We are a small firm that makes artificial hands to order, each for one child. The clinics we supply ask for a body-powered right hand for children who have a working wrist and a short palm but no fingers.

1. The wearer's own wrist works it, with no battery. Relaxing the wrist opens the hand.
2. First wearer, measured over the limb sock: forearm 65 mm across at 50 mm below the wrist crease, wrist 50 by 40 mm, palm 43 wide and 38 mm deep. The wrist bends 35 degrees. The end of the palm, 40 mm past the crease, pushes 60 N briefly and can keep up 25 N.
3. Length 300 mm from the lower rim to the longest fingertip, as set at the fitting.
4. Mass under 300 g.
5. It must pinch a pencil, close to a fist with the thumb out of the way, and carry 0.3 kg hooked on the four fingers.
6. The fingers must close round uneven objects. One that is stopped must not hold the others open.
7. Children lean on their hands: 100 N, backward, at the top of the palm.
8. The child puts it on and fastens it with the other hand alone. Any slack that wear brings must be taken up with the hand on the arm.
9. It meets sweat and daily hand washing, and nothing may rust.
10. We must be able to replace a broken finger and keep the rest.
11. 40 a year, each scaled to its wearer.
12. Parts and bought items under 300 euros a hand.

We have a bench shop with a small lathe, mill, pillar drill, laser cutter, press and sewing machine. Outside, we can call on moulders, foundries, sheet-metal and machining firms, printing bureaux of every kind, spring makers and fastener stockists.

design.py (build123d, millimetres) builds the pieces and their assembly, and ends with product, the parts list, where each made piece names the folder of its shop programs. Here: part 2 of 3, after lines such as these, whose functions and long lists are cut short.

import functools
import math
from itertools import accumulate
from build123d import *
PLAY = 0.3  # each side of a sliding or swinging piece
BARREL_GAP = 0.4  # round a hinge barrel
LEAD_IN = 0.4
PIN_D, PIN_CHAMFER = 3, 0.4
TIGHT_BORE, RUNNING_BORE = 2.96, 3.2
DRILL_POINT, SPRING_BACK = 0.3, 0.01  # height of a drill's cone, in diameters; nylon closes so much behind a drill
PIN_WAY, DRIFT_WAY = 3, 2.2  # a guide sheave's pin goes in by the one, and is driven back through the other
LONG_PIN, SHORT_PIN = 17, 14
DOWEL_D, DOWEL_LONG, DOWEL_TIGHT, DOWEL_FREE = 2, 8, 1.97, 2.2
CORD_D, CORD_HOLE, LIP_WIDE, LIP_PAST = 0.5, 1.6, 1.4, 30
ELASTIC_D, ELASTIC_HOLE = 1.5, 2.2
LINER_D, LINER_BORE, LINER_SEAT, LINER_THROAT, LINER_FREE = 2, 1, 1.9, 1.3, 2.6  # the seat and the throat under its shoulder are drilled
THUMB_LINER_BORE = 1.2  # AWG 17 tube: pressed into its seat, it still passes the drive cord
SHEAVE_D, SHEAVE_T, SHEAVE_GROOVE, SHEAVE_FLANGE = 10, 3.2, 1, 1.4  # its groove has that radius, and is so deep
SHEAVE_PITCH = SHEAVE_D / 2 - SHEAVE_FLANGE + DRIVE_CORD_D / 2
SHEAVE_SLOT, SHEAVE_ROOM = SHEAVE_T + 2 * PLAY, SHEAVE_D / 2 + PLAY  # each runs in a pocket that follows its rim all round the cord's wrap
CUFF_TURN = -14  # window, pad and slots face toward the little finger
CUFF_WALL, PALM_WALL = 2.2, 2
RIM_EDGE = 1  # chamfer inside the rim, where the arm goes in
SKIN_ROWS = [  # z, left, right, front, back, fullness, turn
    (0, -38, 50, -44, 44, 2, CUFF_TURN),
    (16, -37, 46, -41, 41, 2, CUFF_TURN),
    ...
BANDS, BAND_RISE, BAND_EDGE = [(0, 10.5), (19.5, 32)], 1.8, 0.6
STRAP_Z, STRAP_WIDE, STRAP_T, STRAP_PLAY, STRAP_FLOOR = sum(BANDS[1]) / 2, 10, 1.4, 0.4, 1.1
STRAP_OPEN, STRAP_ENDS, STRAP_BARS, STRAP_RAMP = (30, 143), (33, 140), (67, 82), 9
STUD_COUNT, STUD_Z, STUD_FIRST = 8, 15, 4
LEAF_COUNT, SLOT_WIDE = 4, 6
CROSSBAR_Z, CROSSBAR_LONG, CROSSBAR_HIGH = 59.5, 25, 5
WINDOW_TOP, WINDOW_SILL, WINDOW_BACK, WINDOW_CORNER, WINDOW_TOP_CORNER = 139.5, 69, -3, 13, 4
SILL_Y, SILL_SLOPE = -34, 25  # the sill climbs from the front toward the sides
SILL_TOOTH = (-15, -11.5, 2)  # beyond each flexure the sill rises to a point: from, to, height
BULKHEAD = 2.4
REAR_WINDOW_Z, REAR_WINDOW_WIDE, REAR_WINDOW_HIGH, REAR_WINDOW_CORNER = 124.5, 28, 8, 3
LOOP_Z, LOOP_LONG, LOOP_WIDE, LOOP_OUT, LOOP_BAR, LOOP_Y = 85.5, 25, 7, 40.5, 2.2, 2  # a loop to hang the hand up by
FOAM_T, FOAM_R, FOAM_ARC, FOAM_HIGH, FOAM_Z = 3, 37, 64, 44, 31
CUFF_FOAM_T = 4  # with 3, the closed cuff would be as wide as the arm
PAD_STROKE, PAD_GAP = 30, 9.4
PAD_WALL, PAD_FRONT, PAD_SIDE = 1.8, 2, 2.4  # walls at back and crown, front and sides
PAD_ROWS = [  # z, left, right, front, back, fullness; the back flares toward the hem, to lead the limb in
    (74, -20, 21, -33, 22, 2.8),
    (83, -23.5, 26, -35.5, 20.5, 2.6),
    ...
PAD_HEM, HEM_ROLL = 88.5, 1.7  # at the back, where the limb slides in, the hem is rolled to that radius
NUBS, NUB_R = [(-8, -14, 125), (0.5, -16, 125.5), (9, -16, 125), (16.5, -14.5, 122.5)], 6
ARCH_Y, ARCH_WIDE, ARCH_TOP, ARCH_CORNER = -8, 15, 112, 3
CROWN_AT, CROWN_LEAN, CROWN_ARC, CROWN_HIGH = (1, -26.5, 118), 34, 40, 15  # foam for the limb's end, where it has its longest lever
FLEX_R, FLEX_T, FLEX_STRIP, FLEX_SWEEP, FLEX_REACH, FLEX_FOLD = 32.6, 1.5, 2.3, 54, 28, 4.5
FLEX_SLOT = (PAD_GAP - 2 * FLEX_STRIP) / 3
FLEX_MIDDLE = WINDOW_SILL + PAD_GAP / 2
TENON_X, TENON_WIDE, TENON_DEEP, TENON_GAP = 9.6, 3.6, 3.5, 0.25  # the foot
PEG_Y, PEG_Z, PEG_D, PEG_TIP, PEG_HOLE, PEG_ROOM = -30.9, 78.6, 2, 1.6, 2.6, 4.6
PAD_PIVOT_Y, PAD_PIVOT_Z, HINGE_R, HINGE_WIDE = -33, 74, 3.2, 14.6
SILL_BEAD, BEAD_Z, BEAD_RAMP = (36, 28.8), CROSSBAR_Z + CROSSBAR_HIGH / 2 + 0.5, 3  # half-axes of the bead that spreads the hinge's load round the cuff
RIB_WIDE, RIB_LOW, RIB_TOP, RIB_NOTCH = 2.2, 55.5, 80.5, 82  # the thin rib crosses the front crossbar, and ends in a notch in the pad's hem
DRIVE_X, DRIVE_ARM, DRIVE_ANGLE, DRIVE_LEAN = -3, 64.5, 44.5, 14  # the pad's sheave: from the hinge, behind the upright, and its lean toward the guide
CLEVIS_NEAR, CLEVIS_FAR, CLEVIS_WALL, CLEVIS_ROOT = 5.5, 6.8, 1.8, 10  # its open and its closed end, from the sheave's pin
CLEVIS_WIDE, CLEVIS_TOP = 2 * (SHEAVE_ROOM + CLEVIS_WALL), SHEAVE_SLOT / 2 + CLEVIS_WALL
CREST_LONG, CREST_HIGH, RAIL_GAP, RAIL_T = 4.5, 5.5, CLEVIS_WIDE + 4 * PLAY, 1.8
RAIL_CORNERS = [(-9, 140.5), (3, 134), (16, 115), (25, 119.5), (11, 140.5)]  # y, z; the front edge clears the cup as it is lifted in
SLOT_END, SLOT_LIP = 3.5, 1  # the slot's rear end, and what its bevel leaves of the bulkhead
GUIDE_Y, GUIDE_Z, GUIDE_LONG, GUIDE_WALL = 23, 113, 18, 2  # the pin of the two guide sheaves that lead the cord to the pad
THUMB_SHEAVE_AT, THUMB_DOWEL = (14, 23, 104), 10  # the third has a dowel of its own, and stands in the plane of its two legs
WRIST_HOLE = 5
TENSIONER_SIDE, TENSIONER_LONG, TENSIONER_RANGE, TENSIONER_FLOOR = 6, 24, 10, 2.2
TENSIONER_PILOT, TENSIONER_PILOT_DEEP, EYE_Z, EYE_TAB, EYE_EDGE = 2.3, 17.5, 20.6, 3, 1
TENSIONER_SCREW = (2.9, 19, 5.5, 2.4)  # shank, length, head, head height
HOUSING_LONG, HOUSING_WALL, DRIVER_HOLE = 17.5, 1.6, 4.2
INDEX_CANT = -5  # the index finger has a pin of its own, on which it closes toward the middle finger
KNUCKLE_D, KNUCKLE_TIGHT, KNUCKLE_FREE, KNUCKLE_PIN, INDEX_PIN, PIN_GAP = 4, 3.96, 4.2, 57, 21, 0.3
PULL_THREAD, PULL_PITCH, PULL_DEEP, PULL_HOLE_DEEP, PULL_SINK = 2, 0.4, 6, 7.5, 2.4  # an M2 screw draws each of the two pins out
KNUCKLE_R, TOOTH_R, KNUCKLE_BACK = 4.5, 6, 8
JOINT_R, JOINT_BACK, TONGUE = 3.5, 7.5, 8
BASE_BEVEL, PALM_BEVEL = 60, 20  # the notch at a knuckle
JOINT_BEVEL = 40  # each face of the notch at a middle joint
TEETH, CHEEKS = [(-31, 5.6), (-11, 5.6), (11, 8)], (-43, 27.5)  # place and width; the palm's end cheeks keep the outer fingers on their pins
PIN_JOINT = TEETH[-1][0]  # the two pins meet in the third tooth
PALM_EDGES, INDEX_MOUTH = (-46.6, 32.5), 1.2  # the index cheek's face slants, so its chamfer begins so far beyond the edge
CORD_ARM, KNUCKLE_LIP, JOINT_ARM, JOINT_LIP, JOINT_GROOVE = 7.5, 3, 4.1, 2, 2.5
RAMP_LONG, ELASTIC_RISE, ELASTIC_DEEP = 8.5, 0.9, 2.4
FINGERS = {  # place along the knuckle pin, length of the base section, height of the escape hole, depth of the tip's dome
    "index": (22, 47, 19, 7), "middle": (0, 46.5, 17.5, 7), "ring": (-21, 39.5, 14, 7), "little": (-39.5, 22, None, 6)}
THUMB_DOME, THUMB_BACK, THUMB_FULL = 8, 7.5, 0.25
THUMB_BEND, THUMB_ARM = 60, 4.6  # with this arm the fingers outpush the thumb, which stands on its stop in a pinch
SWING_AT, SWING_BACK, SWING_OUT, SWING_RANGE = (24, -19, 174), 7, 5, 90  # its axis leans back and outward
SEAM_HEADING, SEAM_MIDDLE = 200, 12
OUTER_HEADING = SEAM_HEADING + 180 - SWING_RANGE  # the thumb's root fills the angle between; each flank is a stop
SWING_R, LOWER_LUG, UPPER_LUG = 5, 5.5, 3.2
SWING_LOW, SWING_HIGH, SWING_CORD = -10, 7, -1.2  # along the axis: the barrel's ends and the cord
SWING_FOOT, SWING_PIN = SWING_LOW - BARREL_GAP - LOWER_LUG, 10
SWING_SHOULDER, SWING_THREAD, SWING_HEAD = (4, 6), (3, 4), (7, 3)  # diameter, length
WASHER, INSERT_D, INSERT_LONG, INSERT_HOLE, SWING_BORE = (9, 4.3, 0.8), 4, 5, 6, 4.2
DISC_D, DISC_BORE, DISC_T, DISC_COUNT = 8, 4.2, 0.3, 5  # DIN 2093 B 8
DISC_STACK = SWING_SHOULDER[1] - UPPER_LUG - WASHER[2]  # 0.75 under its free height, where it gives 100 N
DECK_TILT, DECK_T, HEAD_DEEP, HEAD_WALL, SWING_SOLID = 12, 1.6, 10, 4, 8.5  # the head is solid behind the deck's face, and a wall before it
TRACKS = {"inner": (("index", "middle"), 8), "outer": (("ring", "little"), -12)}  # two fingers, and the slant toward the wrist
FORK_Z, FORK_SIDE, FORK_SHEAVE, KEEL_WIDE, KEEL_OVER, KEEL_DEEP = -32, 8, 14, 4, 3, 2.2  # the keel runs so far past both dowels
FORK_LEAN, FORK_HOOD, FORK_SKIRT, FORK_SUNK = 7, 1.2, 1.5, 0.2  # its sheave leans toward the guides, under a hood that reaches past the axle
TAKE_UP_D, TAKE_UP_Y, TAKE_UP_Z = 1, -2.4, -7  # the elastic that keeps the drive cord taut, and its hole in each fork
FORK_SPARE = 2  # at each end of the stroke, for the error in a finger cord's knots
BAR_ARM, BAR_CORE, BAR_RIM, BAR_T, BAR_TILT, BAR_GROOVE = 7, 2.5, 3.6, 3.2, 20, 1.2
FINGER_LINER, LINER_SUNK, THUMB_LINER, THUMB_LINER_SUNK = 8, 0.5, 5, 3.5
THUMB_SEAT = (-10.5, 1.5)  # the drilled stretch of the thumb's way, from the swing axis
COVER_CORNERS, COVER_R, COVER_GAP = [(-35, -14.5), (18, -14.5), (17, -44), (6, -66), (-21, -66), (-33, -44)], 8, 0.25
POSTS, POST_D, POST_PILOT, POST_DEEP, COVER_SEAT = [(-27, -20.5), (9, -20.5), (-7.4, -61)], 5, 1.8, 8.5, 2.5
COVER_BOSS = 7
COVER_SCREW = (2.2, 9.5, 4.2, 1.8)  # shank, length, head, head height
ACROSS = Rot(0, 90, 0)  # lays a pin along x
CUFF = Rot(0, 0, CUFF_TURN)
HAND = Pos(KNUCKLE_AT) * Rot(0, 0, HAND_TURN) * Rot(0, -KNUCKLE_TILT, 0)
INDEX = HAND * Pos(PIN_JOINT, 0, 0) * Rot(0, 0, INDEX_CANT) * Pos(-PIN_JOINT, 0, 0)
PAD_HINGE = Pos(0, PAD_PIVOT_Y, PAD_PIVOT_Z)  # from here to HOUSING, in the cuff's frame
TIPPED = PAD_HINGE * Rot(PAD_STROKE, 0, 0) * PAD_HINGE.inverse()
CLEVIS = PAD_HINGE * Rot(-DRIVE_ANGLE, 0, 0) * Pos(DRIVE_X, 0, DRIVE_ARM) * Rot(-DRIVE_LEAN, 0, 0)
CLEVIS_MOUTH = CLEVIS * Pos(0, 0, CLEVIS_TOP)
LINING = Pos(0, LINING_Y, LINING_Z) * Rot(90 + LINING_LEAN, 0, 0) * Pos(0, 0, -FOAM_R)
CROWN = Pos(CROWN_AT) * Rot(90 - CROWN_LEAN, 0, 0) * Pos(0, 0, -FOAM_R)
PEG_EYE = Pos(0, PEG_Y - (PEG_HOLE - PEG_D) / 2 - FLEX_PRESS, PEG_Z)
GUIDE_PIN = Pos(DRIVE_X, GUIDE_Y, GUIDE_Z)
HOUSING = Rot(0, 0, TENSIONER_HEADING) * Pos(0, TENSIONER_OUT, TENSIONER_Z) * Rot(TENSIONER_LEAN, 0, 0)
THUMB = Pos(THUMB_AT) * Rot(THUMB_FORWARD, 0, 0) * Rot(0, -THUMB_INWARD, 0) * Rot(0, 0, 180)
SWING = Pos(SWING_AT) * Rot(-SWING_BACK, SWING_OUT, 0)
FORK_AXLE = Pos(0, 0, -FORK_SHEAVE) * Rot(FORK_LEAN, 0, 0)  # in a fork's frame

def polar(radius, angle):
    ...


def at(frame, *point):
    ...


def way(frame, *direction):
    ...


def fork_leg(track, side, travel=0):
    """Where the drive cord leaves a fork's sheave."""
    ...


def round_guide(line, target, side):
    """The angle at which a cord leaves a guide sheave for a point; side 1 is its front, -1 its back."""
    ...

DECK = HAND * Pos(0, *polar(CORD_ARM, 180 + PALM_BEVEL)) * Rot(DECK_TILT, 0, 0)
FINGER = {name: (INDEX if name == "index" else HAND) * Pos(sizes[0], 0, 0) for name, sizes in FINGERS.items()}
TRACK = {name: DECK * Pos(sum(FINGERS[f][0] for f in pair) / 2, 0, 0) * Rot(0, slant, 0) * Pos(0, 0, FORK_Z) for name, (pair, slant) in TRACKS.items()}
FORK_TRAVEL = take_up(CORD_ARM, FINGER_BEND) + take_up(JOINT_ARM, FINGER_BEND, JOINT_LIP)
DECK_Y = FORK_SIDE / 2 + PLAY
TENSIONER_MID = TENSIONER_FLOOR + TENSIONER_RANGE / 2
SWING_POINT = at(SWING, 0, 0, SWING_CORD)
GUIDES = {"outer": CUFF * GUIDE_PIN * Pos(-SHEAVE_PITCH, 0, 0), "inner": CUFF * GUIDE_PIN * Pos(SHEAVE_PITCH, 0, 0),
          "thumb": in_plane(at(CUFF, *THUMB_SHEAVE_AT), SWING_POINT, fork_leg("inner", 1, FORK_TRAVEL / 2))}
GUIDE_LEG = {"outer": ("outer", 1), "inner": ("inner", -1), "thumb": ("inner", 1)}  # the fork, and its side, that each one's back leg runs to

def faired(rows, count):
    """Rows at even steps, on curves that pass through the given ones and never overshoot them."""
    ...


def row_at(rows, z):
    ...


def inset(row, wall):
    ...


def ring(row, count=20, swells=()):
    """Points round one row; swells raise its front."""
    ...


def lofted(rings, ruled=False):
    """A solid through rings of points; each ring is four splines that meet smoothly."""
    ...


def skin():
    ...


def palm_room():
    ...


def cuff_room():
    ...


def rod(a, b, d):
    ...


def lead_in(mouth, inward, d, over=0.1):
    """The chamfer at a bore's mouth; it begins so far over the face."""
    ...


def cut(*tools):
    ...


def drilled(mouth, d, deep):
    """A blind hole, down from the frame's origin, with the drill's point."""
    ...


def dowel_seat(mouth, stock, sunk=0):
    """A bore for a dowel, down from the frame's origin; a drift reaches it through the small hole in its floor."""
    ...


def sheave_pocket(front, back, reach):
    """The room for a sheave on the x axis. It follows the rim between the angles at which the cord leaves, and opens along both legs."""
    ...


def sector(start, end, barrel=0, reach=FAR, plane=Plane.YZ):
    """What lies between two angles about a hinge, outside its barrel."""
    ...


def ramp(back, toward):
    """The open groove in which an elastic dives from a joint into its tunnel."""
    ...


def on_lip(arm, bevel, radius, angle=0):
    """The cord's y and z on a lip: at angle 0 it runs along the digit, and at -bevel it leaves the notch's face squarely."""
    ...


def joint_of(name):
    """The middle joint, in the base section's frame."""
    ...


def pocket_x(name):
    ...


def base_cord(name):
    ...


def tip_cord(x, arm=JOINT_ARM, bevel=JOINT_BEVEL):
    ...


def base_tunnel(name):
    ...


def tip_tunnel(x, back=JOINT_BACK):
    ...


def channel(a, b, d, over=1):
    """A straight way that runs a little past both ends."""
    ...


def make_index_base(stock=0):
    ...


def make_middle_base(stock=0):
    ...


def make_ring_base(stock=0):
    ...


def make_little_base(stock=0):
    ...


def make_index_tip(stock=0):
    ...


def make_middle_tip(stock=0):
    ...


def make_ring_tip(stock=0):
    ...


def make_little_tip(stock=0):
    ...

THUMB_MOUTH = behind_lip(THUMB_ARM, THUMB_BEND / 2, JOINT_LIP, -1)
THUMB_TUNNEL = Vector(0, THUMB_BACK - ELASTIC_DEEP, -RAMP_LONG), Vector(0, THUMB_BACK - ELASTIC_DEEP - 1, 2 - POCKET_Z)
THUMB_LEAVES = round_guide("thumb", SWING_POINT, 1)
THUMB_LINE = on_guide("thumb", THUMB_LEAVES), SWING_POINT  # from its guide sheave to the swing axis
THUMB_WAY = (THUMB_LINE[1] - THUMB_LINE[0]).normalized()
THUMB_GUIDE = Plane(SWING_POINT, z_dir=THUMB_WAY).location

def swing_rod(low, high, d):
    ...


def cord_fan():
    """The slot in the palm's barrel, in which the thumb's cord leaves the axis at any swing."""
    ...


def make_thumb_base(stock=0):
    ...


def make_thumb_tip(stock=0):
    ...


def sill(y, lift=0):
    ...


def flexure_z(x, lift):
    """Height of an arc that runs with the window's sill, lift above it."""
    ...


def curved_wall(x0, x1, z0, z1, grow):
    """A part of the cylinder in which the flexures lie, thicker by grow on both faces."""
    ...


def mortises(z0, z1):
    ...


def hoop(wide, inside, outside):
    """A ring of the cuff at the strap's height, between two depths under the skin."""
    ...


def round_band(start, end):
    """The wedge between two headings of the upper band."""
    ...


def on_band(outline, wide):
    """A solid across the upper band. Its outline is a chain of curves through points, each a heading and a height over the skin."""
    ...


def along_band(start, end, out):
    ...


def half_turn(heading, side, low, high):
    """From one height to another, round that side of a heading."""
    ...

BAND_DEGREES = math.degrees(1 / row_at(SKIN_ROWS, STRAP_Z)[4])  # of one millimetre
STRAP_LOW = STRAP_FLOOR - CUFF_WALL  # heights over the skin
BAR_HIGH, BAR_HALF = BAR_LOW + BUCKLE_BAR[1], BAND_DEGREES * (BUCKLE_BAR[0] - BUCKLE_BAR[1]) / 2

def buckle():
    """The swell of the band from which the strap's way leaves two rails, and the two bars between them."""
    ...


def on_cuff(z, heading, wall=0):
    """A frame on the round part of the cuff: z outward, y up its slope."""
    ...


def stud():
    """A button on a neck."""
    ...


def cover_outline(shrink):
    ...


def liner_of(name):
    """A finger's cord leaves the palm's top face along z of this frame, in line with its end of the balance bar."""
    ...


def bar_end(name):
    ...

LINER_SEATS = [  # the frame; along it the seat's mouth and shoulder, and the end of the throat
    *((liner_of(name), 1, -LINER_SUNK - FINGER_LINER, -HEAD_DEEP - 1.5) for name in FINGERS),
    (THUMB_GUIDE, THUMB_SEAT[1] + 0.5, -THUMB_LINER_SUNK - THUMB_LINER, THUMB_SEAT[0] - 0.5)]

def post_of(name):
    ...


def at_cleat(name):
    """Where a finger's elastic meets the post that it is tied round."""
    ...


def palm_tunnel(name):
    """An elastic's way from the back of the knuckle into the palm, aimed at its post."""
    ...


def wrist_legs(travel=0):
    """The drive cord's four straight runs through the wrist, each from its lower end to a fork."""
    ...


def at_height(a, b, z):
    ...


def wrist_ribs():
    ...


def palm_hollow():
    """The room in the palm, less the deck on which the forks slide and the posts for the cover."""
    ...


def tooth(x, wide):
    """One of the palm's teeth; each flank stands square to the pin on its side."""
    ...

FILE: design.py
def knuckle_notch():
    """The bevel on the palm's top and the groove for the fingers' barrels; they are mitred where the two pins meet."""
    mitre, halves = Plane(HAND * Pos(PIN_JOINT, 0, 0) * Rot(0, 0, INDEX_CANT / 2) * ACROSS), []
    for frame, keep in ((HAND, Keep.BOTTOM), (INDEX, Keep.TOP)):
        with BuildPart(mode=Mode.PRIVATE) as half:
            extrude(frame * sector(0, 180 + PALM_BEVEL, KNUCKLE_R, 40), 60, both=True)
            add(frame * rod((CHEEKS[0], 0, 0), (CHEEKS[1], 0, 0), 2 * (KNUCKLE_R + BARREL_GAP)))
            split(bisect_by=mitre, keep=keep)
        halves.append(half.part)
    return halves


def guide_bracket():
    """Carries the guide pin on the cuff's back wall; the pad's clevis rests on its upper face."""
    with BuildPart(mode=Mode.PRIVATE) as bracket:
        with BuildSketch(Plane.YZ.offset(DRIVE_X)):
            corners = [at(CLEVIS, 0, along, out) for along, out in ((CLEVIS_NEAR, -0.8), (40, -0.8), (40, 20), (CLEVIS_NEAR, 20))]
            Polygon(*((corner.Y, corner.Z) for corner in corners), align=None)
        extrude(amount=GUIDE_LONG / 2 + 0.5, both=True)
        split(bisect_by=Plane.XY.offset(REAR_WINDOW_Z), keep=Keep.BOTTOM)
    return bracket.part


def sheave_drum(wide):
    """The wall round the pocket of a guide sheave."""
    with BuildPart(mode=Mode.PRIVATE) as drum:
        Cylinder(SHEAVE_ROOM + GUIDE_WALL, wide, rotation=(0, 90, 0))
        fillet(drum.edges().filter_by(GeomType.CIRCLE), 1.5)
    return drum.part


def guide_pocket(line):
    front = SWING_POINT if line == "thumb" else at(CUFF * TIPPED * CLEVIS, 0, 0, 0)
    return GUIDES[line] * sheave_pocket(round_guide(line, front, 1), round_guide(line, fork_leg(*GUIDE_LEG[line], FORK_TRAVEL), -1), 20)


def tensioner_housing():
    half = TENSIONER_SIDE / 2 + PLAY + HOUSING_WALL
    with BuildPart(mode=Mode.PRIVATE) as housing:
        with BuildSketch(Plane.XY.offset(-TENSIONER_SCREW[3] - 2 * PLAY - HOUSING_WALL)):
            with Locations((0, half)):
                RectangleRounded(2 * half, 3 * half, 2, align=(Align.CENTER, Align.MAX))
        extrude(amount=HOUSING_LONG + TENSIONER_SCREW[3] + 2 * PLAY + HOUSING_WALL)
        fillet(housing.edges().group_by(Axis.Z)[0], 1)
    return housing.part


def make_shell(stock=0):
    bands = [lofted([ring(inset(row_at(SKIN_ROWS, z), -rise), 24) for z, rise in
                     ((low, BAND_RISE - BAND_EDGE), (low + BAND_EDGE, BAND_RISE), (high - BAND_EDGE, BAND_RISE), (high, BAND_RISE - BAND_EDGE))], True) for low, high in BANDS]
    room, hollow, button, opening, notch = cuff_room(), palm_hollow(), stud(), cover_outline(0), knuckle_notch()
    bracket, housing, (swell, bars) = guide_bracket(), tensioner_housing(), buckle()
    drums = [split(CUFF * GUIDE_PIN * sheave_drum(GUIDE_LONG), Plane(CUFF * CLEVIS * Pos(0, CLEVIS_NEAR, 0) * Rot(-90, 0, 0))), GUIDES["thumb"] * sheave_drum(THUMB_DOWEL)]
    front = Plane.XZ.rotated((0, 0, CUFF_TURN))
    side = Plane.YZ.rotated((0, 0, CUFF_TURN))
    rim = lofted([ring(inset(row_at(SKIN_ROWS, z), CUFF_WALL - RIM_EDGE + z), 24) for z in (-0.3, RIM_EDGE + 0.5)], True)
    floor, way_wide = CUFF_WALL - STRAP_FLOOR, STRAP_WIDE + STRAP_PLAY
    strap_way = [hoop(way_wide, floor, floor - STRAP_T - STRAP_PLAY), hoop(way_wide, 0, -BAR_HIGH - 2) & round_band(*STRAP_OPEN)]
    with BuildPart() as bead:  # it rises from the wall on a ramp, where the arm passes
        with BuildSketch(Plane.XY.offset(BEAD_Z)):
            Rectangle(100, 50, align=(Align.CENTER, Align.MAX))
        extrude(amount=PAD_HEM - BEAD_Z)
        for z, grow in ((BEAD_Z - 1, 7), (BEAD_Z + BEAD_RAMP, 0), (PAD_HEM + 1, 0)):
            with BuildSketch(Plane.XY.offset(z)):
                Ellipse(SILL_BEAD[0] + grow / 2, SILL_BEAD[1] + grow)
        loft(ruled=True, mode=Mode.SUBTRACT)
    with BuildPart() as arm:  # the room for the arm, less what stands in it
        add(room)
        split(bisect_by=Plane.XY.offset(WINDOW_TOP), keep=Keep.BOTTOM)
        for solid in (CUFF * bracket, CUFF * bead.part, *wrist_ribs()):
            cut(solid)
    with BuildPart() as shell:
        add(skin())
        add(bands)
        add([on_cuff(STUD_Z, STUD_FIRST + 360 * k / STUD_COUNT) * button for k in range(STUD_COUNT)])
        add([CUFF * HOUSING * housing, swell])
        # loop on the thumb side
        with BuildSketch(front.offset(-LOOP_Y)):
            with Locations((LOOP_OUT, LOOP_Z)):
                RectangleRounded(10, LOOP_LONG, 2, align=(Align.MAX, Align.CENTER))
            with Locations((LOOP_OUT - LOOP_BAR, LOOP_Z)):
                RectangleRounded(3, LOOP_LONG - 2 * LOOP_BAR, 1, align=(Align.MAX, Align.CENTER), mode=Mode.SUBTRACT)
        extrude(amount=LOOP_WIDE / 2, both=True)
        cut(arm.part)
        cut(rim)
        for tool in strap_way:
            cut(tool)
        add([*bars, *drums])
        # window for the pad, and the small one behind it
        with BuildSketch(side) as window:
            start, end, rise = SILL_TOOTH
            Polygon((-60, WINDOW_TOP), (-60, WINDOW_SILL), sill(SILL_Y), sill(start), sill(end, rise), sill(end), sill(WINDOW_BACK), (WINDOW_BACK, WINDOW_TOP), align=None)
            fillet(window.vertices().group_by(Axis.X)[-1].sort_by(Axis.Y)[0], WINDOW_CORNER)
            fillet(window.vertices().group_by(Axis.X)[-1].sort_by(Axis.Y)[-1], WINDOW_TOP_CORNER)
        extrude(amount=50, both=True, mode=Mode.SUBTRACT)
        with BuildSketch(front):
            with Locations((0, REAR_WINDOW_Z)):
                RectangleRounded(REAR_WINDOW_WIDE, REAR_WINDOW_HIGH, REAR_WINDOW_CORNER)
        extrude(amount=-40, mode=Mode.SUBTRACT)
        # four T-slots part the cuff into leaves
        with BuildSketch(front, side):
            with Locations((0, CROSSBAR_Z)):
                RectangleRounded(CROSSBAR_LONG, CROSSBAR_HIGH, 2)
                Rectangle(SLOT_WIDE, CROSSBAR_Z + 1, align=(Align.CENTER, Align.MAX))
        extrude(amount=60, both=True, mode=Mode.SUBTRACT)
        # the rails for the pad's crest stand on the bracket, and their faces run on as the sides of the bulkhead's slot
        for x in (-RAIL_GAP / 2 - RAIL_T, RAIL_GAP / 2):
            with BuildSketch(side.offset(DRIVE_X + x)):
                Polygon(*RAIL_CORNERS, align=None)
            extrude(amount=RAIL_T)
        # the tongue on which the pad turns stands on the sill, with a rib down its front
        heel = sill(SILL_Y)[1] - 2
        with BuildSketch(side):
            with Locations((PAD_PIVOT_Y, PAD_PIVOT_Z)):
                Circle(HINGE_R)
            Polygon((PAD_PIVOT_Y - HINGE_R + 0.1, PAD_PIVOT_Z - 0.5), (SILL_Y, heel), (-SILL_BEAD[1] - 0.5, heel), (PAD_PIVOT_Y + HINGE_R - 0.1, PAD_PIVOT_Z), align=None)
        extrude(amount=TONGUE / 2, both=True)
        with BuildSketch(side):
            face = PAD_PIVOT_Y - HINGE_R
            Polygon((face + 1.2, RIB_TOP), (face - 0.3, PAD_PIVOT_Z + 1), (face - 1, WINDOW_SILL), (face - 1, RIB_LOW), (face + 1, RIB_LOW), (SILL_Y, CROSSBAR_Z), (SILL_Y, PAD_PIVOT_Z),
                    (PAD_PIVOT_Y, PAD_PIVOT_Z), (PAD_PIVOT_Y, RIB_TOP), align=None)
        extrude(amount=RIB_WIDE / 2, both=True)
        cut(CUFF * PAD_HINGE * rod((-TONGUE, 0, 0), (TONGUE, 0, 0), RUNNING_BORE - stock),
            *(CUFF * PAD_HINGE * lead_in((way_in * TONGUE / 2, 0, 0), (-way_in, 0, 0), RUNNING_BORE) for way_in in (-1, 1)))
        cut(*(CUFF * socket for socket in mortises(WINDOW_SILL - TENON_DEEP, WINDOW_SILL + 5)))
        # closed pockets for the guide sheaves; each pin is tight in all its cheeks, and can be driven through
        cut(*map(guide_pocket, GUIDES))
        for frame, half, reach in ((CUFF * GUIDE_PIN, GUIDE_LONG / 2, 30), (GUIDES["thumb"], THUMB_DOWEL / 2, 12)):
            cut(frame * rod((-half - 1, 0, 0), (half + 1, 0, 0), DOWEL_TIGHT - stock))
            cut(*(frame * rod((end * (half - LEAD_IN / 2), 0, 0), (end * reach, 0, 0), d) for end, d in ((1, PIN_WAY), (-1, DRIFT_WAY))))
            cut(frame * lead_in((half - LEAD_IN / 2, 0, 0), (-1, 0, 0), DOWEL_TIGHT, 0.05))
        # the tensioner's square way; its screw slides in from outside, and the head is then captive
        with BuildSketch(Plane(CUFF * HOUSING).offset(TENSIONER_FLOOR)):
            Rectangle(TENSIONER_SIDE + 2 * PLAY, TENSIONER_SIDE + 2 * PLAY)
        extrude(amount=HOUSING_LONG, mode=Mode.SUBTRACT)
        for low, high, wide in ((-TENSIONER_SCREW[3] - 2 * PLAY, 0, TENSIONER_SCREW[2] + 2 * PLAY), (0, TENSIONER_SCREW[1] + PLAY, TENSIONER_SCREW[0] + PLAY)):
            with BuildSketch(Plane(CUFF * HOUSING).offset(low)):
                with Locations((0, 5)):
                    SlotCenterToCenter(10, wide, 90)
            extrude(amount=high - low, mode=Mode.SUBTRACT)
        cut(CUFF * HOUSING * swing_rod(-6, -1, DRIVER_HOLE))
        # the knuckle: a bevel, a groove for the fingers' barrels, and three teeth
        for tool in notch:
            cut(tool)
        add([tooth(*sizes) for sizes in TEETH])
        last, clear = PIN_JOINT - TEETH[-1][1] / 2, KNUCKLE_D + 2 * PLAY  # no reamer reaches the long pin's last seat, which only guards its end
        cut(HAND * rod((-60, 0, 0), (0, 0, 0), KNUCKLE_TIGHT - stock), HAND * rod((last - 1, 0, 0), (PIN_JOINT, 0, 0), clear))
        cut(INDEX * rod((PIN_JOINT - 1, 0, 0), (60, 0, 0), KNUCKLE_TIGHT - stock))
        cut(*(HAND * lead_in((x - wide / 2, 0, 0), (1, 0, 0), clear if x == PIN_JOINT else KNUCKLE_TIGHT) for x, wide in TEETH), HAND * lead_in((PALM_EDGES[0], 0, 0), (1, 0, 0), KNUCKLE_TIGHT, 0.6),
            INDEX * lead_in((PIN_JOINT + TEETH[-1][1] / 2, 0, 0), (-1, 0, 0), KNUCKLE_TIGHT), INDEX * lead_in((PALM_EDGES[1], 0, 0), (-1, 0, 0), KNUCKLE_TIGHT, INDEX_MOUTH))
        # the thumb's seat: a flat across the ball of the palm, and a barrel at its outer edge
        low, high, clear = SWING_FOOT - BARREL_GAP, SWING_HIGH + UPPER_LUG + 25, 2 * (SWING_R + BARREL_GAP)
        extrude(SWING * Pos(0, 0, -30) * sector(SEAM_HEADING, OUTER_HEADING + SWING_RANGE, reach=45, plane=Plane.XY), 60, mode=Mode.SUBTRACT)
        add(SWING * swing_rod(SWING_LOW, SWING_HIGH, 2 * SWING_R))
        cut(SWING * swing_rod(low, SWING_LOW, clear), SWING * swing_rod(SWING_HIGH, high, clear))
        cut(drilled(SWING * Pos(0, 0, SWING_HIGH), INSERT_D - stock, INSERT_HOLE), SWING * swing_rod(SWING_LOW, SWING_HIGH, DOWEL_FREE - stock))
        cut(cord_fan(), SWING * lead_in((0, 0, SWING_HIGH), (0, 0, -1), INSERT_D))
        with BuildSketch(Plane(SWING * Pos(0, 0, low) * Rot(0, 0, SEAM_HEADING + 90))):  # to take the thumb off, its pin is driven down into this notch
            with Locations((5, 0)):
                SlotCenterToCenter(10, DOWEL_D + 2 * PLAY)
        extrude(amount=LOWER_LUG - SWING_PIN, mode=Mode.SUBTRACT)
        # the room for the forks, open at the back
        cut(hollow)
        cut(opening)
        cut(*(DECK * rod((x, DECK_Y - POST_DEEP, z), (x, DECK_Y + 1, z), POST_PILOT) for x, z in POSTS))
        # at full stroke the pad's clevis rises into this slot in the bulkhead, and stops on its front end; the rear end is bevelled along the crest's way
        with BuildSketch(side.offset(DRIVE_X)):
            low, high = (at(TIPPED * CLEVIS, 0, -CLEVIS_FAR, out) for out in (-0.5, 6))
            edge = WINDOW_TOP + BULKHEAD - SLOT_LIP
            Polygon((low.Y, low.Z), (SLOT_END + 2 * (edge - low.Z), low.Z), (SLOT_END, edge), (SLOT_END, high.Z), (high.Y, high.Z), align=None)
        extrude(amount=RAIL_GAP / 2, both=True, mode=Mode.SUBTRACT)
        # ways for the cords; each liner is 0.1 tight in a drilled seat, and the cord's pull presses it onto a shoulder
        for frame, top, floor, end in LINER_SEATS:
            cut(drilled(frame * Pos(0, 0, top), LINER_SEAT - SPRING_BACK - stock, top - floor))
            cut(frame * swing_rod(end, floor + 1, LINER_THROAT - SPRING_BACK - stock))
        cut(THUMB_GUIDE * swing_rod(THUMB_SEAT[1], 10, LINER_FREE), THUMB_GUIDE * swing_rod(-22, THUMB_SEAT[0], LINER_FREE), *(FINGER[f] * ramp(KNUCKLE_BACK, -1) for f in FINGERS))
        cut(*(channel(*palm_tunnel(f), ELASTIC_HOLE, 0.8) for f in FINGERS))
        # the drive cord touches nothing between its sheaves
        legs = wrist_legs(FORK_TRAVEL / 2)
        cut(*(rod(at_height(*leg, WINDOW_TOP - 2), at_height(*leg, WINDOW_TOP + BULKHEAD + 2), WRIST_HOLE) for leg in (*legs, THUMB_LINE)))
        cut(rod(legs[0][0], at_height(*legs[0], WINDOW_TOP), 2 * CORD_HOLE))
    return shell.part


def make_strap():
    """As it is closed: once round the cuff, with each end turned round a bar and laid back on itself."""
    low, middle, high, top = STRAP_LOW, STRAP_LOW + STRAP_T, STRAP_LOW + 2 * STRAP_T, BAR_HIGH + STRAP_T
    ends, eyes = [], []
    for bar, end, side in zip(STRAP_BARS, STRAP_ENDS, (1, -1)):
        turn, crest, landing = bar + side * BAR_HALF, bar - side * 2.5 * BAR_HALF, bar - side * BAND_DEGREES * STRAP_RAMP
        ends.append([half_turn(turn, side, low, top), [(crest, top)], along_band(landing, end, high)])
        eyes.append(on_band([along_band(landing, turn, middle), half_turn(turn, side, middle, BAR_HIGH), [(crest, BAR_HIGH)]], STRAP_WIDE + 1))
    fixed, free = ends[0], [[(heading - 360, out) for heading, out in curve[::-1]] for curve in ends[1][::-1]]
    with BuildPart() as strap:
        add(on_band([*fixed, along_band(STRAP_ENDS[0], STRAP_ENDS[1] - 360, middle), *free, along_band(free[-1][-1][0], fixed[0][0][0], low)], STRAP_WIDE))
        cut(*eyes)
    return strap.part


def make_cover():
    plug = cover_outline(COVER_GAP)
    with BuildPart() as pocket:  # what is taken out between ribs and bosses
        add(palm_room())
        add(DECK * Pos(-8, DECK_Y - 1, -42) * Box(70, 30, 60, align=(Align.CENTER, Align.MIN, Align.CENTER), mode=Mode.PRIVATE), mode=Mode.INTERSECT)
        cut(*(TRACK[t] * Pos(0, 10, -14) * Box(2, 30, 40, mode=Mode.PRIVATE) for t in TRACKS), *(DECK * rod((x, 0, z), (x, 30, z), COVER_BOSS) for x, z in POSTS))
    with BuildPart() as cover:
        add(skin())
        add(plug, mode=Mode.INTERSECT)
        cut(pocket.part)
        for x, z in POSTS:
            cut(DECK * rod((x, 0, z), (x, 30, z), COVER_SCREW[0] + 0.3), DECK * rod((x, DECK_Y + COVER_SEAT, z), (x, 30, z), COVER_SCREW[2] + 0.6))
    return cover.part


# ---------------------------------------------------------------- pad
def make_pad(stock=0):
    rows, inner_rows = faired(PAD_ROWS, 28), []
    for k, row in enumerate(rows):
        below, above = rows[max(k - 1, 0)], rows[min(k + 1, len(rows) - 1)]
        slope = math.atan2((below[2] - above[2] + above[3] - below[3]) / 2, above[0] - below[0])
        (z, left, right, front, back, fullness), (c, s) = row, polar(1, math.degrees(slope))
        inner_rows.append((z - PAD_WALL * s, left + PAD_SIDE * c, right - PAD_SIDE * c, front + PAD_FRONT * c, back - PAD_WALL * c, fullness))
    outer, inner = (lofted([ring(r, 28) for r in table]) for table in (rows, inner_rows))
    mouth = WINDOW_SILL + PAD_GAP
    with BuildPart() as room:  # the room for the limb; the thick front wall is the foam's seat, and leads the hinge's load into the cup
        add(inner)
        for seat in (LINING, CROWN):
            with BuildSketch(Plane(seat * Rot(90, 0, 0))):
                Rectangle(2 * FOAM_R, FOAM_R + 20, align=(Align.CENTER, Align.MIN))
                Circle(FOAM_R, mode=Mode.SUBTRACT)
            extrude(amount=FOAM_HIGH, both=True, mode=Mode.SUBTRACT)
    with BuildPart() as roll:
        points = [p for p in ring(inset(row_at(PAD_ROWS, PAD_HEM + 0.2), PAD_SIDE / 2), 40) if p.Y > ARCH_Y + ARCH_WIDE / 2 + ARCH_CORNER / 2]
        with BuildLine() as path:
            Spline(sorted(points, key=lambda p: p.X))
        with BuildSketch(Plane(path.line ^ 0)):
            Circle(HEM_ROLL)
        sweep()
        fillet(roll.faces().filter_by(GeomType.PLANE).edges(), HEM_ROLL - 0.5)
    with BuildPart() as pad:
        add(outer)
        with Locations(*NUBS):
            Sphere(NUB_R)
        # the clevis that encloses the sheave, and the crest across its closed end; its ends are the pad's two stops
        for start, top in ((CLEVIS_NEAR, CLEVIS_TOP), (CREST_LONG - CLEVIS_FAR, CLEVIS_TOP + CREST_HIGH)):
            with BuildSketch(Plane(CLEVIS * Pos(0, start, 0) * Rot(90, 0, 0))):
                with Locations((0, top)):
                    RectangleRounded(CLEVIS_WIDE, top + CLEVIS_ROOT, 1, align=(Align.CENTER, Align.MAX))
            extrude(amount=start + CLEVIS_FAR)
        cut(CLEVIS * ACROSS * sheave_pocket(90, -90, CLEVIS_NEAR + 1))
        cut(room.part)
        # its hem follows the window's sill, and an arch opens each side
        with BuildSketch(Plane.YZ) as opening:
            hem = SILL_Y + (PAD_HEM - mouth) / math.tan(math.radians(SILL_SLOPE))
            Polygon((-50, 60), (30, 60), (30, PAD_HEM), (hem, PAD_HEM), sill(SILL_Y, PAD_GAP), (-50, mouth), align=None)
            with Locations((ARCH_Y, PAD_HEM)):
                Ellipse(ARCH_WIDE / 2, ARCH_TOP - PAD_HEM)
            fillet([opening.vertices().sort_by_distance((ARCH_Y + side * ARCH_WIDE / 2, PAD_HEM))[0] for side in (-1, 1)], ARCH_CORNER)
        extrude(amount=40, both=True, mode=Mode.SUBTRACT)
        add(roll.part)
        # two cheeks hang from the hem; they hold the hinge pin, and over it the flexures' pegs
        eye = PEG_EYE.position.Y - PAD_PIVOT_Y, PEG_Z - PAD_PIVOT_Z
        with BuildSketch(Plane.YZ):
            with Locations((PAD_PIVOT_Y, PAD_PIVOT_Z)):
                Circle(HINGE_R)
            corners = (0.1 - HINGE_R, 0), (HINGE_R - 0.1, 0), (eye[0] + PEG_HOLE + 0.1, eye[1]), (eye[0] + PEG_HOLE - 0.3, 2.5 * HINGE_R), (-1, 2.5 * HINGE_R), (0.6 - HINGE_R, eye[1])
            Polygon(*((PAD_PIVOT_Y + y, PAD_PIVOT_Z + z) for y, z in corners), align=None)
        extrude(amount=HINGE_WIDE / 2, both=True)
        slot, hanging = TONGUE / 2 + PLAY, (Align.CENTER, Align.CENTER, Align.MAX)
        with Locations((0, PAD_PIVOT_Y, PAD_PIVOT_Z + HINGE_R + BARREL_GAP)):
            Box(2 * slot, 3 * HINGE_R, 10, align=hanging, mode=Mode.SUBTRACT)
        with Locations(PEG_EYE * Pos(0, 1, PEG_HOLE / 2 + 0.5)):
            Box(2 * slot, PEG_HOLE + 3, 5, align=hanging, mode=Mode.SUBTRACT)
        with Locations((0, PAD_PIVOT_Y - 1, RIB_NOTCH)):
            Box(RIB_WIDE + 2 * BARREL_GAP, 2 * HINGE_R + 2, 10, align=hanging, mode=Mode.SUBTRACT)
        cut(PAD_HINGE * rod((-10, 0, 0), (10, 0, 0), TIGHT_BORE - stock), *(PAD_HINGE * lead_in((x, 0, 0), (-1, 0, 0), TIGHT_BORE) for x in (HINGE_WIDE / 2, -slot)))
        cut(*(PEG_EYE * rod((side * HINGE_WIDE / 2, 0, 0), (side * 20, 0, 0), PEG_ROOM) for side in (-1, 1)))
        cut(PEG_EYE * rod((-10, 0, 0), (10, 0, 0), PEG_HOLE - SPRING_BACK - stock), *(PEG_EYE * lead_in((side * HINGE_WIDE / 2, 0, 0), (-side, 0, 0), PEG_HOLE) for side in (-1, 1)))
        dowel_seat(CLEVIS_MOUTH, stock)
    return pad.part

def make_flexure():
    """A strip folded back on itself, which takes up the hinge's play and helps the elastics to bring the pad back. Its foot is bonded in the sill.
    In a full stroke it bears 14 MPa; its peg draws out by 1.5 mm, and still reaches right through the cheek."""
    mouth, root, fold = WINDOW_SILL + PAD_GAP, TENON_X - TENON_WIDE / 2, FLEX_REACH - FLEX_FOLD
    wall = curved_wall(0, FLEX_R - 2, WINDOW_SILL - 10, mouth + 15, 0)
    peg = pin(PEG_D, root + PEG_D - PEG_TIP, PLAY)
    with BuildPart() as flexure:
        with BuildSketch(Plane.XZ):
            with Locations((0, WINDOW_SILL + FLEX_SWEEP)):
                Circle(FLEX_SWEEP - FLEX_SLOT)
                Circle(FLEX_SWEEP - PAD_GAP + FLEX_SLOT, mode=Mode.SUBTRACT)
            Polygon((root, mouth + 15), (root, WINDOW_SILL), (FLEX_REACH + 4, WINDOW_SILL), (FLEX_REACH - 6, mouth + 15), align=None, mode=Mode.INTERSECT)
            with BuildLine(mode=Mode.PRIVATE) as middle:
                RadiusArc((0, FLEX_MIDDLE), (fold, flexure_z(fold, PAD_GAP / 2)), -(FLEX_SWEEP - PAD_GAP / 2))
            SlotArc(middle.edge(), FLEX_SLOT, mode=Mode.SUBTRACT)
            with Locations((TENON_X, WINDOW_SILL - TENON_DEEP)):
                Rectangle(TENON_WIDE, TENON_DEEP + FLEX_SLOT + FLEX_STRIP, align=(Align.CENTER, Align.MIN))
            with Locations((root, PEG_Z + PEG_D / 2 + 0.2)):
                Rectangle(FLEX_STRIP, PEG_D + FLEX_SLOT, align=(Align.MIN, Align.MAX))
        extrude(amount=FLEX_R + 1)
        add(wall, mode=Mode.INTERSECT)
        add(Pos((PEG_TIP + root + PEG_D) / 2, PEG_Y, PEG_Z) * ACROSS * peg)
    return flexure.part


def make_left_flexure():
    return mirror(make_flexure(), Plane.YZ)


# ---------------------------------------------------------------- small pieces
def make_tensioner():
    """A square pin that its screw draws down; the cord is tied through the rounded eye."""
    with BuildPart() as pin:
        Box(TENSIONER_SIDE, TENSIONER_SIDE, TENSIONER_LONG, align=(Align.CENTER, Align.CENTER, Align.MIN))
        chamfer(pin.edges().group_by(Axis.Z)[0], LEAD_IN)
        with Locations(*((0, side * (EYE_TAB + TENSIONER_SIDE) / 2, TENSIONER_PILOT_DEEP + 1) for side in (-1, 1))):
            Box(TENSIONER_SIDE, TENSIONER_SIDE, TENSIONER_LONG, align=(Align.CENTER, Align.CENTER, Align.MIN), mode=Mode.SUBTRACT)
        cut(rod((0, -EYE_TAB, EYE_Z), (0, EYE_TAB, EYE_Z), CORD_HOLE))
        fillet(pin.edges().filter_by(GeomType.CIRCLE) + pin.edges().filter_by(Axis.X).group_by(Axis.Z)[-1], EYE_EDGE)
        cut(swing_rod(0, TENSIONER_PILOT_DEEP, TENSIONER_PILOT), lead_in((0, 0, 0), (0, 0, 1), TENSIONER_PILOT))
    return pin.part


FORK_SEATS = [(axle * Pos(0, FORK_SIDE / 2, 0) * Rot(-90, 0, 0), sunk) for axle, sunk in ((Location(), 0), (FORK_AXLE, FORK_SUNK))]  # each dowel's mouth


def make_fork(stock=0):
    """Slides on the deck with its keel in a slot; it carries the balance bar above and a sheave below. The keel and the cover's rib shut both dowels in."""
    run, rise = polar(1, BAR_TILT)
    floor = (BAR_RIM + FORK_SIDE / 2 * rise) / run
    with BuildSketch() as hood:
        with Locations((0, -FORK_SHEAVE)):
            Circle(SHEAVE_ROOM + FORK_HOOD)
        split(bisect_by=Plane((0, -FORK_SHEAVE - FORK_SKIRT, 0), z_dir=(0, 1, 0)))
    with BuildPart() as fork:
        with BuildSketch(Plane.XZ):
            with Locations((0, -FORK_SHEAVE / 2)):
                SlotCenterToCenter(FORK_SHEAVE, FORK_SIDE, 90)
            add(hood.sketch)
        extrude(amount=FORK_SIDE / 2, both=True)
        with Locations((0, -FORK_SIDE / 2, KEEL_OVER)):
            Box(KEEL_WIDE, KEEL_DEEP, FORK_SHEAVE + 2 * KEEL_OVER, align=(Align.CENTER, Align.MAX, Align.MAX))
        chamfer(fork.edges().filter_by(Axis.Z).group_by(Axis.Y)[0], LEAD_IN)
        with Locations((0, 0, -floor)):
            Box(FORK_SIDE + 1, BAR_T + 2 * PLAY, FORK_SHEAVE, align=(Align.CENTER, Align.CENTER, Align.MIN), mode=Mode.SUBTRACT)
        cut(FORK_AXLE * Rot(0, 180, 0) * Rot(0, 0, 90) * sheave_pocket(180, 0, SHEAVE_D))
        cut(rod((-FORK_SIDE, TAKE_UP_Y, TAKE_UP_Z), (FORK_SIDE, TAKE_UP_Y, TAKE_UP_Z), CORD_HOLE))
        for axle, sunk in FORK_SEATS:
            dowel_seat(axle, stock, sunk)
    return fork.part


def make_sheave():
    with BuildPart() as sheave:
        Cylinder(SHEAVE_D / 2, SHEAVE_T)
        with BuildSketch(Plane.XZ):
            with Locations((SHEAVE_D / 2, 0)):
                SlotOverall(2 * SHEAVE_FLANGE, 2 * SHEAVE_GROOVE)
        revolve(axis=Axis.Z, mode=Mode.SUBTRACT)
        Hole(DOWEL_FREE / 2)
        chamfer(sheave.faces().sort_by(Axis.Z)[-1].inner_wires()[0].edges(), LEAD_IN)
    return sheave.part


def make_balance_bar(stock=0):
    """One cord serves two fingers: it comes down through one end, runs in a groove under the pin, and goes up through the other."""
    core = 2 * BAR_ARM - CORD_D - 0.2
    with BuildPart() as bar:
        with BuildSketch(Plane.XZ):
            with Locations((0, -BAR_RIM)):
                RectangleRounded(core + 4 * BAR_GROOVE, BAR_RIM + BAR_CORE, 1, align=(Align.CENTER, Align.MIN))
            Circle((DOWEL_FREE - stock) / 2, mode=Mode.SUBTRACT)
        extrude(amount=BAR_T / 2, both=True)
        with BuildSketch(Plane.XZ):
            Rectangle(core + 2 * BAR_GROOVE, 3 * BAR_RIM)
            with Locations((0, -BAR_CORE)):
                RectangleRounded(core, 5 * BAR_CORE, BAR_CORE, align=(Align.CENTER, Align.MIN), mode=Mode.SUBTRACT)
        extrude(amount=BAR_GROOVE / 2, both=True, mode=Mode.SUBTRACT)
    return bar.part


def foam_patch(arc, high, thick=FOAM_T):
    with BuildPart() as foam:
        with BuildSketch(Plane.YZ.rotated((0, -arc / 2, 0))):
            with Locations((0, FOAM_R - thick / 2)):
                Rectangle(high, thick)
        revolve(axis=Axis.Y, revolution_arc=arc)
    return foam.part


def make_padding():
    """A foam rectangle, curved to a leaf of the cuff."""
    return foam_patch(FOAM_ARC, FOAM_HIGH, CUFF_FOAM_T)


def make_lining():
    """A thinner one, curved to the pad's front wall."""
    return foam_patch(FOAM_ARC, FOAM_HIGH)


def make_crown_padding():
    return foam_patch(CROWN_ARC, CROWN_HIGH)


# ---------------------------------------------------------------- pins
def pin(d, length, edge=PIN_CHAMFER):
    with BuildPart() as part:
        Cylinder(d / 2, length)
        chamfer(part.edges().filter_by(GeomType.CIRCLE), edge)
    return part.part


def pull_pin(length):
    """A knuckle's pin; its outer end is tapped."""
    end, plain = Pos(0, 0, length / 2), pin(KNUCKLE_D, length)
    with BuildPart() as part:
        add(plain)
        cut(drilled(end, PULL_THREAD - PULL_PITCH, PULL_HOLE_DEEP))
        with Locations(end):
            CounterSinkHole(PULL_THREAD / 2, PULL_SINK / 2, PULL_DEEP, 90)
    return part.part


def make_long_pin():
    return pin(PIN_D, LONG_PIN)


def make_short_pin():
    return pin(PIN_D, SHORT_PIN)


def make_knuckle_pin():
    return pull_pin(KNUCKLE_PIN)


def make_index_pin():
    return pull_pin(INDEX_PIN)


def make_guide_pin():
    return pin(DOWEL_D, GUIDE_LONG)


# ---------------------------------------------------------------- bought parts
def tube(outside, bore, length, end=Align.MAX):
    with BuildPart() as part:
        Cylinder(outside / 2, length, align=(Align.CENTER, Align.CENTER, end))
        Cylinder(bore / 2, length, align=(Align.CENTER, Align.CENTER, end), mode=Mode.SUBTRACT)
    return part.part


def dowel_pin(length):
    with BuildPart() as dowel:
        Cylinder(DOWEL_D / 2, length, align=(Align.CENTER, Align.CENTER, Align.MIN))
        chamfer(dowel.edges().filter_by(GeomType.CIRCLE), DOWEL_D / 10)
    return dowel.part


def make_disc_springs():
    """Stacked back to back, at their fitted height."""
    pitch = DISC_STACK / DISC_COUNT
    with BuildPart() as stack:
        with BuildSketch(Plane.XZ):
            for k in range(DISC_COUNT):
                rise = pitch - DISC_T + 0.02
                inner, outer = (k * pitch - 0.01 + rise * (1 - k % 2), k * pitch - 0.01 + rise * (k % 2))
                Polygon((DISC_BORE / 2, inner), (DISC_D / 2, outer), (DISC_D / 2, outer + DISC_T), (DISC_BORE / 2, inner + DISC_T), align=None)
        revolve(axis=Axis.Z)
    return stack.part


def tapping_screw(d, length, head, high):
    with BuildPart() as screw:
        with BuildSketch(Plane.XZ):
            Polygon((0, -length), (0.1 * d, -length), (d / 2, 0.8 * d - length), (d / 2, 0), (head / 2, 0), (head / 2, 0.55 * high), (head / 3, high), (0, high), align=None)
        revolve(axis=Axis.Z)
        with BuildSketch(Plane.XY.offset(high)):
            Rectangle(head / 2, head / 8)
            Rectangle(head / 8, head / 2)
        extrude(amount=-high / 2, mode=Mode.SUBTRACT)
    return screw.part


def make_swing_screw():
    """A shoulder screw; it is tight on its shoulder, and presses the disc springs by a set amount."""
    with BuildPart() as screw:
        Cylinder(SWING_HEAD[0] / 2, SWING_HEAD[1], align=(Align.CENTER, Align.CENTER, Align.MIN))
        chamfer(screw.edges().sort_by(Axis.Z)[-1], LEAD_IN)
        add([swing_rod(-SWING_SHOULDER[1], 0, SWING_SHOULDER[0]), swing_rod(-SWING_SHOULDER[1] - SWING_THREAD[1], 0, SWING_THREAD[0])])
        with BuildSketch(Plane.XY.offset(SWING_HEAD[1])):
            RegularPolygon(1, 6, major_radius=False)
        extrude(amount=-2, mode=Mode.SUBTRACT)
    return screw.part


# ---------------------------------------------------------------- cords
JOINT = {name: FINGER[name] * joint_of(name) for name in FINGERS}
TRACK_OF = {finger: track for track, (pair, _) in TRACKS.items() for finger in pair}
SHEAVES = {  # the body that carries each, and its place
    **{f"{track} sheave": (f"{track} fork", TRACK[track] * FORK_AXLE * Rot(-90, 0, 0)) for track in TRACKS},
    **{f"{line} guide": ("shell", frame * ACROSS) for line, frame in GUIDES.items()},
    "pad sheave": ("pad", CUFF * CLEVIS)}
JOINT_PIN = {"index": "Long pin-1", "middle": "Long pin-2", "ring": "Short pin-1", "little": "Short pin-2"}


def run(body, frame, a, b):
    """A straight stretch of cord on one body."""
    direction = way(frame, *(Vector(b) - Vector(a)))
    return [[body, at(frame, *a), direction], [body, at(frame, *b), direction]]


def point(body, frame, place, direction):
    return [[body, at(frame, *place), way(frame, *direction)]]


def over_joint(before, after, frame, back):
    """An elastic's arch over the back of a joint."""
    return point(before, frame, (0, back + ELASTIC_RISE, -0.8), (0, 0, 1)) + point(after, frame, (0, back + ELASTIC_RISE, 0.8), (0, 0, 1))


def over_lip(body, frame, arm, bevel, radius, toward=1):
    """The crest of a lip, where the cord runs along the digit."""
    y, z = on_lip(arm, bevel, radius)
    return point(body, frame, (0, y, z * toward), (0, 0, 1))


def under_guide(line, start, end):
    """Round the lower side of a guide sheave, from one angle to another."""
    turn = math.copysign(90, end - start)
    return [step for angle in (start + (end - start) * k / 4 for k in range(5)) for step in point("shell", GUIDES[line], (0, *polar(SHEAVE_PITCH, angle)), (0, *polar(1, angle + turn)))]


def round_sheave(body, frame):
    """Half round a sheave that lies in the frame's xz plane, from its left side over the top."""
    return [step for angle in (180, 135, 90, 45, 0) for (x, z), (dx, dz) in [(polar(SHEAVE_PITCH, angle), polar(1, angle - 90))] for step in point(body, frame, (x, 0, z), (dx, 0, dz))]


def taut(path):
    """Over its long spans a cord runs straight."""
    for a, b in zip(path, path[1:]):
        if (b[1] - a[1]).length > 2 * SHEAVE_D:
            a[2] = b[2] = (b[1] - a[1]).normalized()
    return path


def drive_cord():
    """From the tensioner round the outer fork, the pad and the inner fork, and on to the knot in the thumb's tip."""
    (eye, dead), *legs = wrist_legs()
    outer, inner, thumb = (round_guide(line, top, -1) for line, (_, top) in zip(GUIDES, legs))
    pad = round_guide("inner", at(CUFF * CLEVIS, 0, 0, 0), 1) - 360
    forks = {track: round_sheave(f"{track} fork", TRACK[track] * FORK_AXLE) for track in TRACKS}
    start = at(THUMB.inverse(), SWING_POINT)
    return taut([["shell", eye, dead - eye]] + forks["outer"] + under_guide("outer", outer, pad)
                + round_sheave("pad", CUFF * CLEVIS * Rot(90, 0, 0)) + under_guide("inner", pad, inner)
                + forks["inner"] + under_guide("thumb", thumb, THUMB_LEAVES - 360)
                + run("shell", Location(), THUMB_LINE[0] + THUMB_WAY * 25, SWING_POINT - THUMB_WAY * 1.5)
                + run("thumb base", THUMB, start + (THUMB_MOUTH - start).normalized() * 3, THUMB_MOUTH) + over_lip("thumb base", THUMB, THUMB_ARM, THUMB_BEND / 2, JOINT_LIP, -1)
                + over_lip("thumb tip", THUMB, THUMB_ARM, THUMB_BEND / 2, JOINT_LIP) + run("thumb tip", THUMB, *tip_cord(0, THUMB_ARM, THUMB_BEND / 2)))


def finger_cord(name):
    """From under the balance bar to the knot in a fingertip."""
    bar, frame, x, under = f"{TRACK_OF[name]} bar", TRACK[TRACK_OF[name]], bar_end(name), BAR_CORE + CORD_D * 0.7
    base, tip, joint = f"{name} base", f"{name} tip", (JOINT_ARM, JOINT_BEVEL, JOINT_LIP)
    return (point(bar, frame, (x - math.copysign(under, x), 0, -under), (x, 0, 0)) + run(bar, frame, (x, 0, 0), (x, 0, BAR_CORE))
            + run("shell", liner_of(name), (0, 0, -HEAD_DEEP - 1), (0, 0, -0.5))
            + point(base, FINGER[name], (0, *on_lip(CORD_ARM, BASE_BEVEL, KNUCKLE_LIP, -25)), (0, *polar(1, 65))) + run(base, FINGER[name], *base_cord(name))
            + over_lip(base, JOINT[name], *joint, -1) + over_lip(tip, JOINT[name], *joint) + run(tip, JOINT[name], *tip_cord(pocket_x(name))))


def backward(path):
    return [[body, place, -direction] for body, place, direction in path[::-1]]


def pair_cord(track):
    """From one fingertip down through the fork's clevis, and up to the other."""
    first, second = TRACKS[track][0]
    return backward(finger_cord(first)) + point(f"{track} fork", TRACK[track], (0, 0, -BAR_CORE - CORD_D * 0.7), (-1, 0, 0)) + finger_cord(second)


def finger_elastic(name):
    """From behind its post in the palm, where it is tied to its neighbour, to the knot in a fingertip."""
    base, tip, (x, z) = f"{name} base", f"{name} tip", post_of(name)
    low, high = base_tunnel(name)
    middle, beside = (low + high) / 2, at(DECK.inverse(), at_cleat(name))
    tunnel = run(base, FINGER[name], low, high) if (high - low).length > RAMP_LONG else point(base, FINGER[name], middle, high - low)
    return (point("shell", DECK, (x, beside.Y, z - abs(beside.X - x)), (beside.X - x, 0, 0)) + point("shell", DECK, beside, (0, 0, 1))
            + run("shell", Location(), *palm_tunnel(name)[::-1]) + over_joint("shell", base, FINGER[name], KNUCKLE_BACK) + tunnel
            + over_joint(base, tip, JOINT[name], JOINT_BACK) + run(tip, JOINT[name], *tip_tunnel(pocket_x(name))))


def take_up_elastic():
    """Knotted through both forks and led over the upper posts. It holds the forks up when the fingers are pushed shut, so the drive cord never slackens."""
    halves, clear = [], POST_D / 2 + TAKE_UP_D / 2
    for track, side, (x, z) in zip(("outer", "inner"), (-1, 1), POSTS):
        body, frame, edge = f"{track} fork", TRACK[track], side * FORK_SIDE / 2
        halves.append(run(body, frame, (-edge, TAKE_UP_Y, TAKE_UP_Z), (edge, TAKE_UP_Y, TAKE_UP_Z)) + point(body, frame, (edge + side * TAKE_UP_D, TAKE_UP_Y, TAKE_UP_Z + 2), (0, 0, 1))
                      + point("shell", DECK, (x + side * clear, TAKE_UP_Y, z), (0, 0, 1)) + point("shell", DECK, (x, TAKE_UP_Y, z + clear), (-side, 0, 0)))
    return halves[0] + backward(halves[1])


def thumb_elastic():
    return (run("thumb base", THUMB, *THUMB_TUNNEL[::-1]) + over_joint("thumb base", "thumb tip", THUMB, THUMB_BACK)
            + run("thumb tip", THUMB, *tip_tunnel(0, THUMB_BACK)))


if __name__ == "__main__":
    long_pin, short_pin, fork, bar, sheave, padding = make_long_pin(), make_short_pin(), make_fork(), make_balance_bar(), make_sheave(), make_padding()
    dowel, liner, cover_screw = dowel_pin(DOWEL_LONG), tube(LINER_D, LINER_BORE, FINGER_LINER), tapping_screw(*COVER_SCREW)
    leaves = [on_cuff(FOAM_Z, CUFF_TURN + 360 * (k + 0.5) / LEAF_COUNT, CUFF_WALL) for k in range(LEAF_COUNT)]
    assembly = Compound(children=[
        make_shell(),  # Shell-1
        make_cover(),  # Cover-1
        *[DECK * Pos(x, DECK_Y + COVER_SEAT, z) * Rot(-90, 0, 0) * cover_screw for x, z in POSTS],  # Cover screw
        *[leaf * Pos(0, 0, -FOAM_R) * padding for leaf in leaves],  # Padding
        CUFF * LINING * make_lining(),  # Lining-1
        CUFF * CROWN * make_crown_padding(),  # Crown padding-1
        make_strap(),  # Strap-1
        CUFF * make_pad(),  # Pad-1
        CUFF * make_flexure(),  # Flexure-1
        CUFF * make_left_flexure(),  # Left flexure-1
        CUFF * HOUSING * Pos(0, 0, TENSIONER_MID) * make_tensioner(),  # Tensioner-1
        CUFF * HOUSING * Rot(180, 0, 0) * tapping_screw(*TENSIONER_SCREW),  # Tensioner screw-1
        CUFF * GUIDE_PIN * ACROSS * make_guide_pin(),  # Guide pin-1
        GUIDES["thumb"] * ACROSS * Pos(0, 0, -THUMB_DOWEL / 2) * dowel_pin(THUMB_DOWEL),  # Guide dowel-1
        *[place * sheave for _, place in SHEAVES.values()],  # Sheave
        CUFF * CLEVIS_MOUTH * Pos(0, 0, -DOWEL_LONG) * dowel_pin(DOWEL_LONG),  # Sheave pin-1
        *[place * fork for place in TRACK.values()],  # Fork
        *[place * bar for place in TRACK.values()],  # Balance bar
        *[place * mouth * Pos(0, 0, -DOWEL_LONG - sunk) * dowel for mouth, sunk in FORK_SEATS for place in TRACK.values()],  # Dowel
        SWING * Pos(0, 0, SWING_FOOT) * dowel_pin(SWING_PIN),  # Grooved pin-1
        *[liner_of(name) * Pos(0, 0, -LINER_SUNK) * liner for name in FINGERS],  # Finger liner
        THUMB_GUIDE * Pos(0, 0, -THUMB_LINER_SUNK) * tube(LINER_D, THUMB_LINER_BORE, THUMB_LINER),  # Thumb liner-1
        FINGER["index"] * make_index_base(),  # Index base-1
        FINGER["middle"] * make_middle_base(),  # Middle base-1
        FINGER["ring"] * make_ring_base(),  # Ring base-1
        FINGER["little"] * make_little_base(),  # Little base-1
        JOINT["index"] * make_index_tip(),  # Index tip-1
        JOINT["middle"] * make_middle_tip(),  # Middle tip-1
        JOINT["ring"] * make_ring_tip(),  # Ring tip-1
        JOINT["little"] * make_little_tip(),  # Little tip-1
        HAND * Pos(PIN_JOINT - PIN_GAP - KNUCKLE_PIN / 2, 0, 0) * ACROSS.inverse() * make_knuckle_pin(),  # Knuckle pin-1
        INDEX * Pos(PIN_JOINT + PIN_GAP + INDEX_PIN / 2, 0, 0) * ACROSS * make_index_pin(),  # Index pin-1
        THUMB * make_thumb_base(),  # Thumb base-1
        THUMB * make_thumb_tip(),  # Thumb tip-1
        *[place * ACROSS * long_pin for place in (JOINT["index"], JOINT["middle"], THUMB)],  # Long pin
        *[place * ACROSS * short_pin for place in (JOINT["ring"], JOINT["little"], CUFF * PAD_HINGE)],  # Short pin
        SWING * Pos(0, 0, SWING_HIGH) * tube(INSERT_D, SWING_THREAD[0], INSERT_LONG),  # Insert-1
        SWING * Pos(0, 0, SWING_HIGH + UPPER_LUG) * tube(*WASHER, Align.MIN),  # Washer-1
        SWING * Pos(0, 0, SWING_HIGH + UPPER_LUG + WASHER[2]) * make_disc_springs(),  # Disc springs-1
        SWING * Pos(0, 0, SWING_HIGH + SWING_SHOULDER[1]) * make_swing_screw(),  # Swing screw-1
    ])

    printed = ["Shell", "Cover", "Pad", "Flexure", "Left flexure", "Tensioner", "Fork", "Balance bar",
               *(f"{digit.title()} {section}" for digit in (*FINGERS, "thumb") for section in ("base", "tip"))]
    folder = lambda name: name.lower().replace(" ", "_")
    pieces = {name: {"folder": folder(name), "material": "PA12", "finish": "white plastic"} for name in printed}
    pieces["Flexure"]["flexible"] = pieces["Left flexure"]["flexible"] = True
    stainless = {"material": "stainless steel 304", "finish": "stainless steel"}  # against sweat and washing
    fork_ends = [-FORK_SPARE, FORK_TRAVEL + FORK_SPARE]
    across, up, outward = way(HAND, 1, 0, 0), way(HAND, 0, 0, 1), way(DECK, 0, 1, 0)
    swing_axis, tracks = way(SWING, 0, 0, 1), list(enumerate(TRACKS, 1))
    axis_of = {name: way(FINGER[name], 1, 0, 0) for name in FINGERS}
    sheave_of = {name: f"Sheave-{k}" for k, name in enumerate(SHEAVES, 1)}
    flexures, lining = {"Flexure-1": TENON_X, "Left flexure-1": -TENON_X}, "Lining-1"

    product = {
        "name": "Hollies Hand V5, body-powered right hand",
        "yearly": 40,
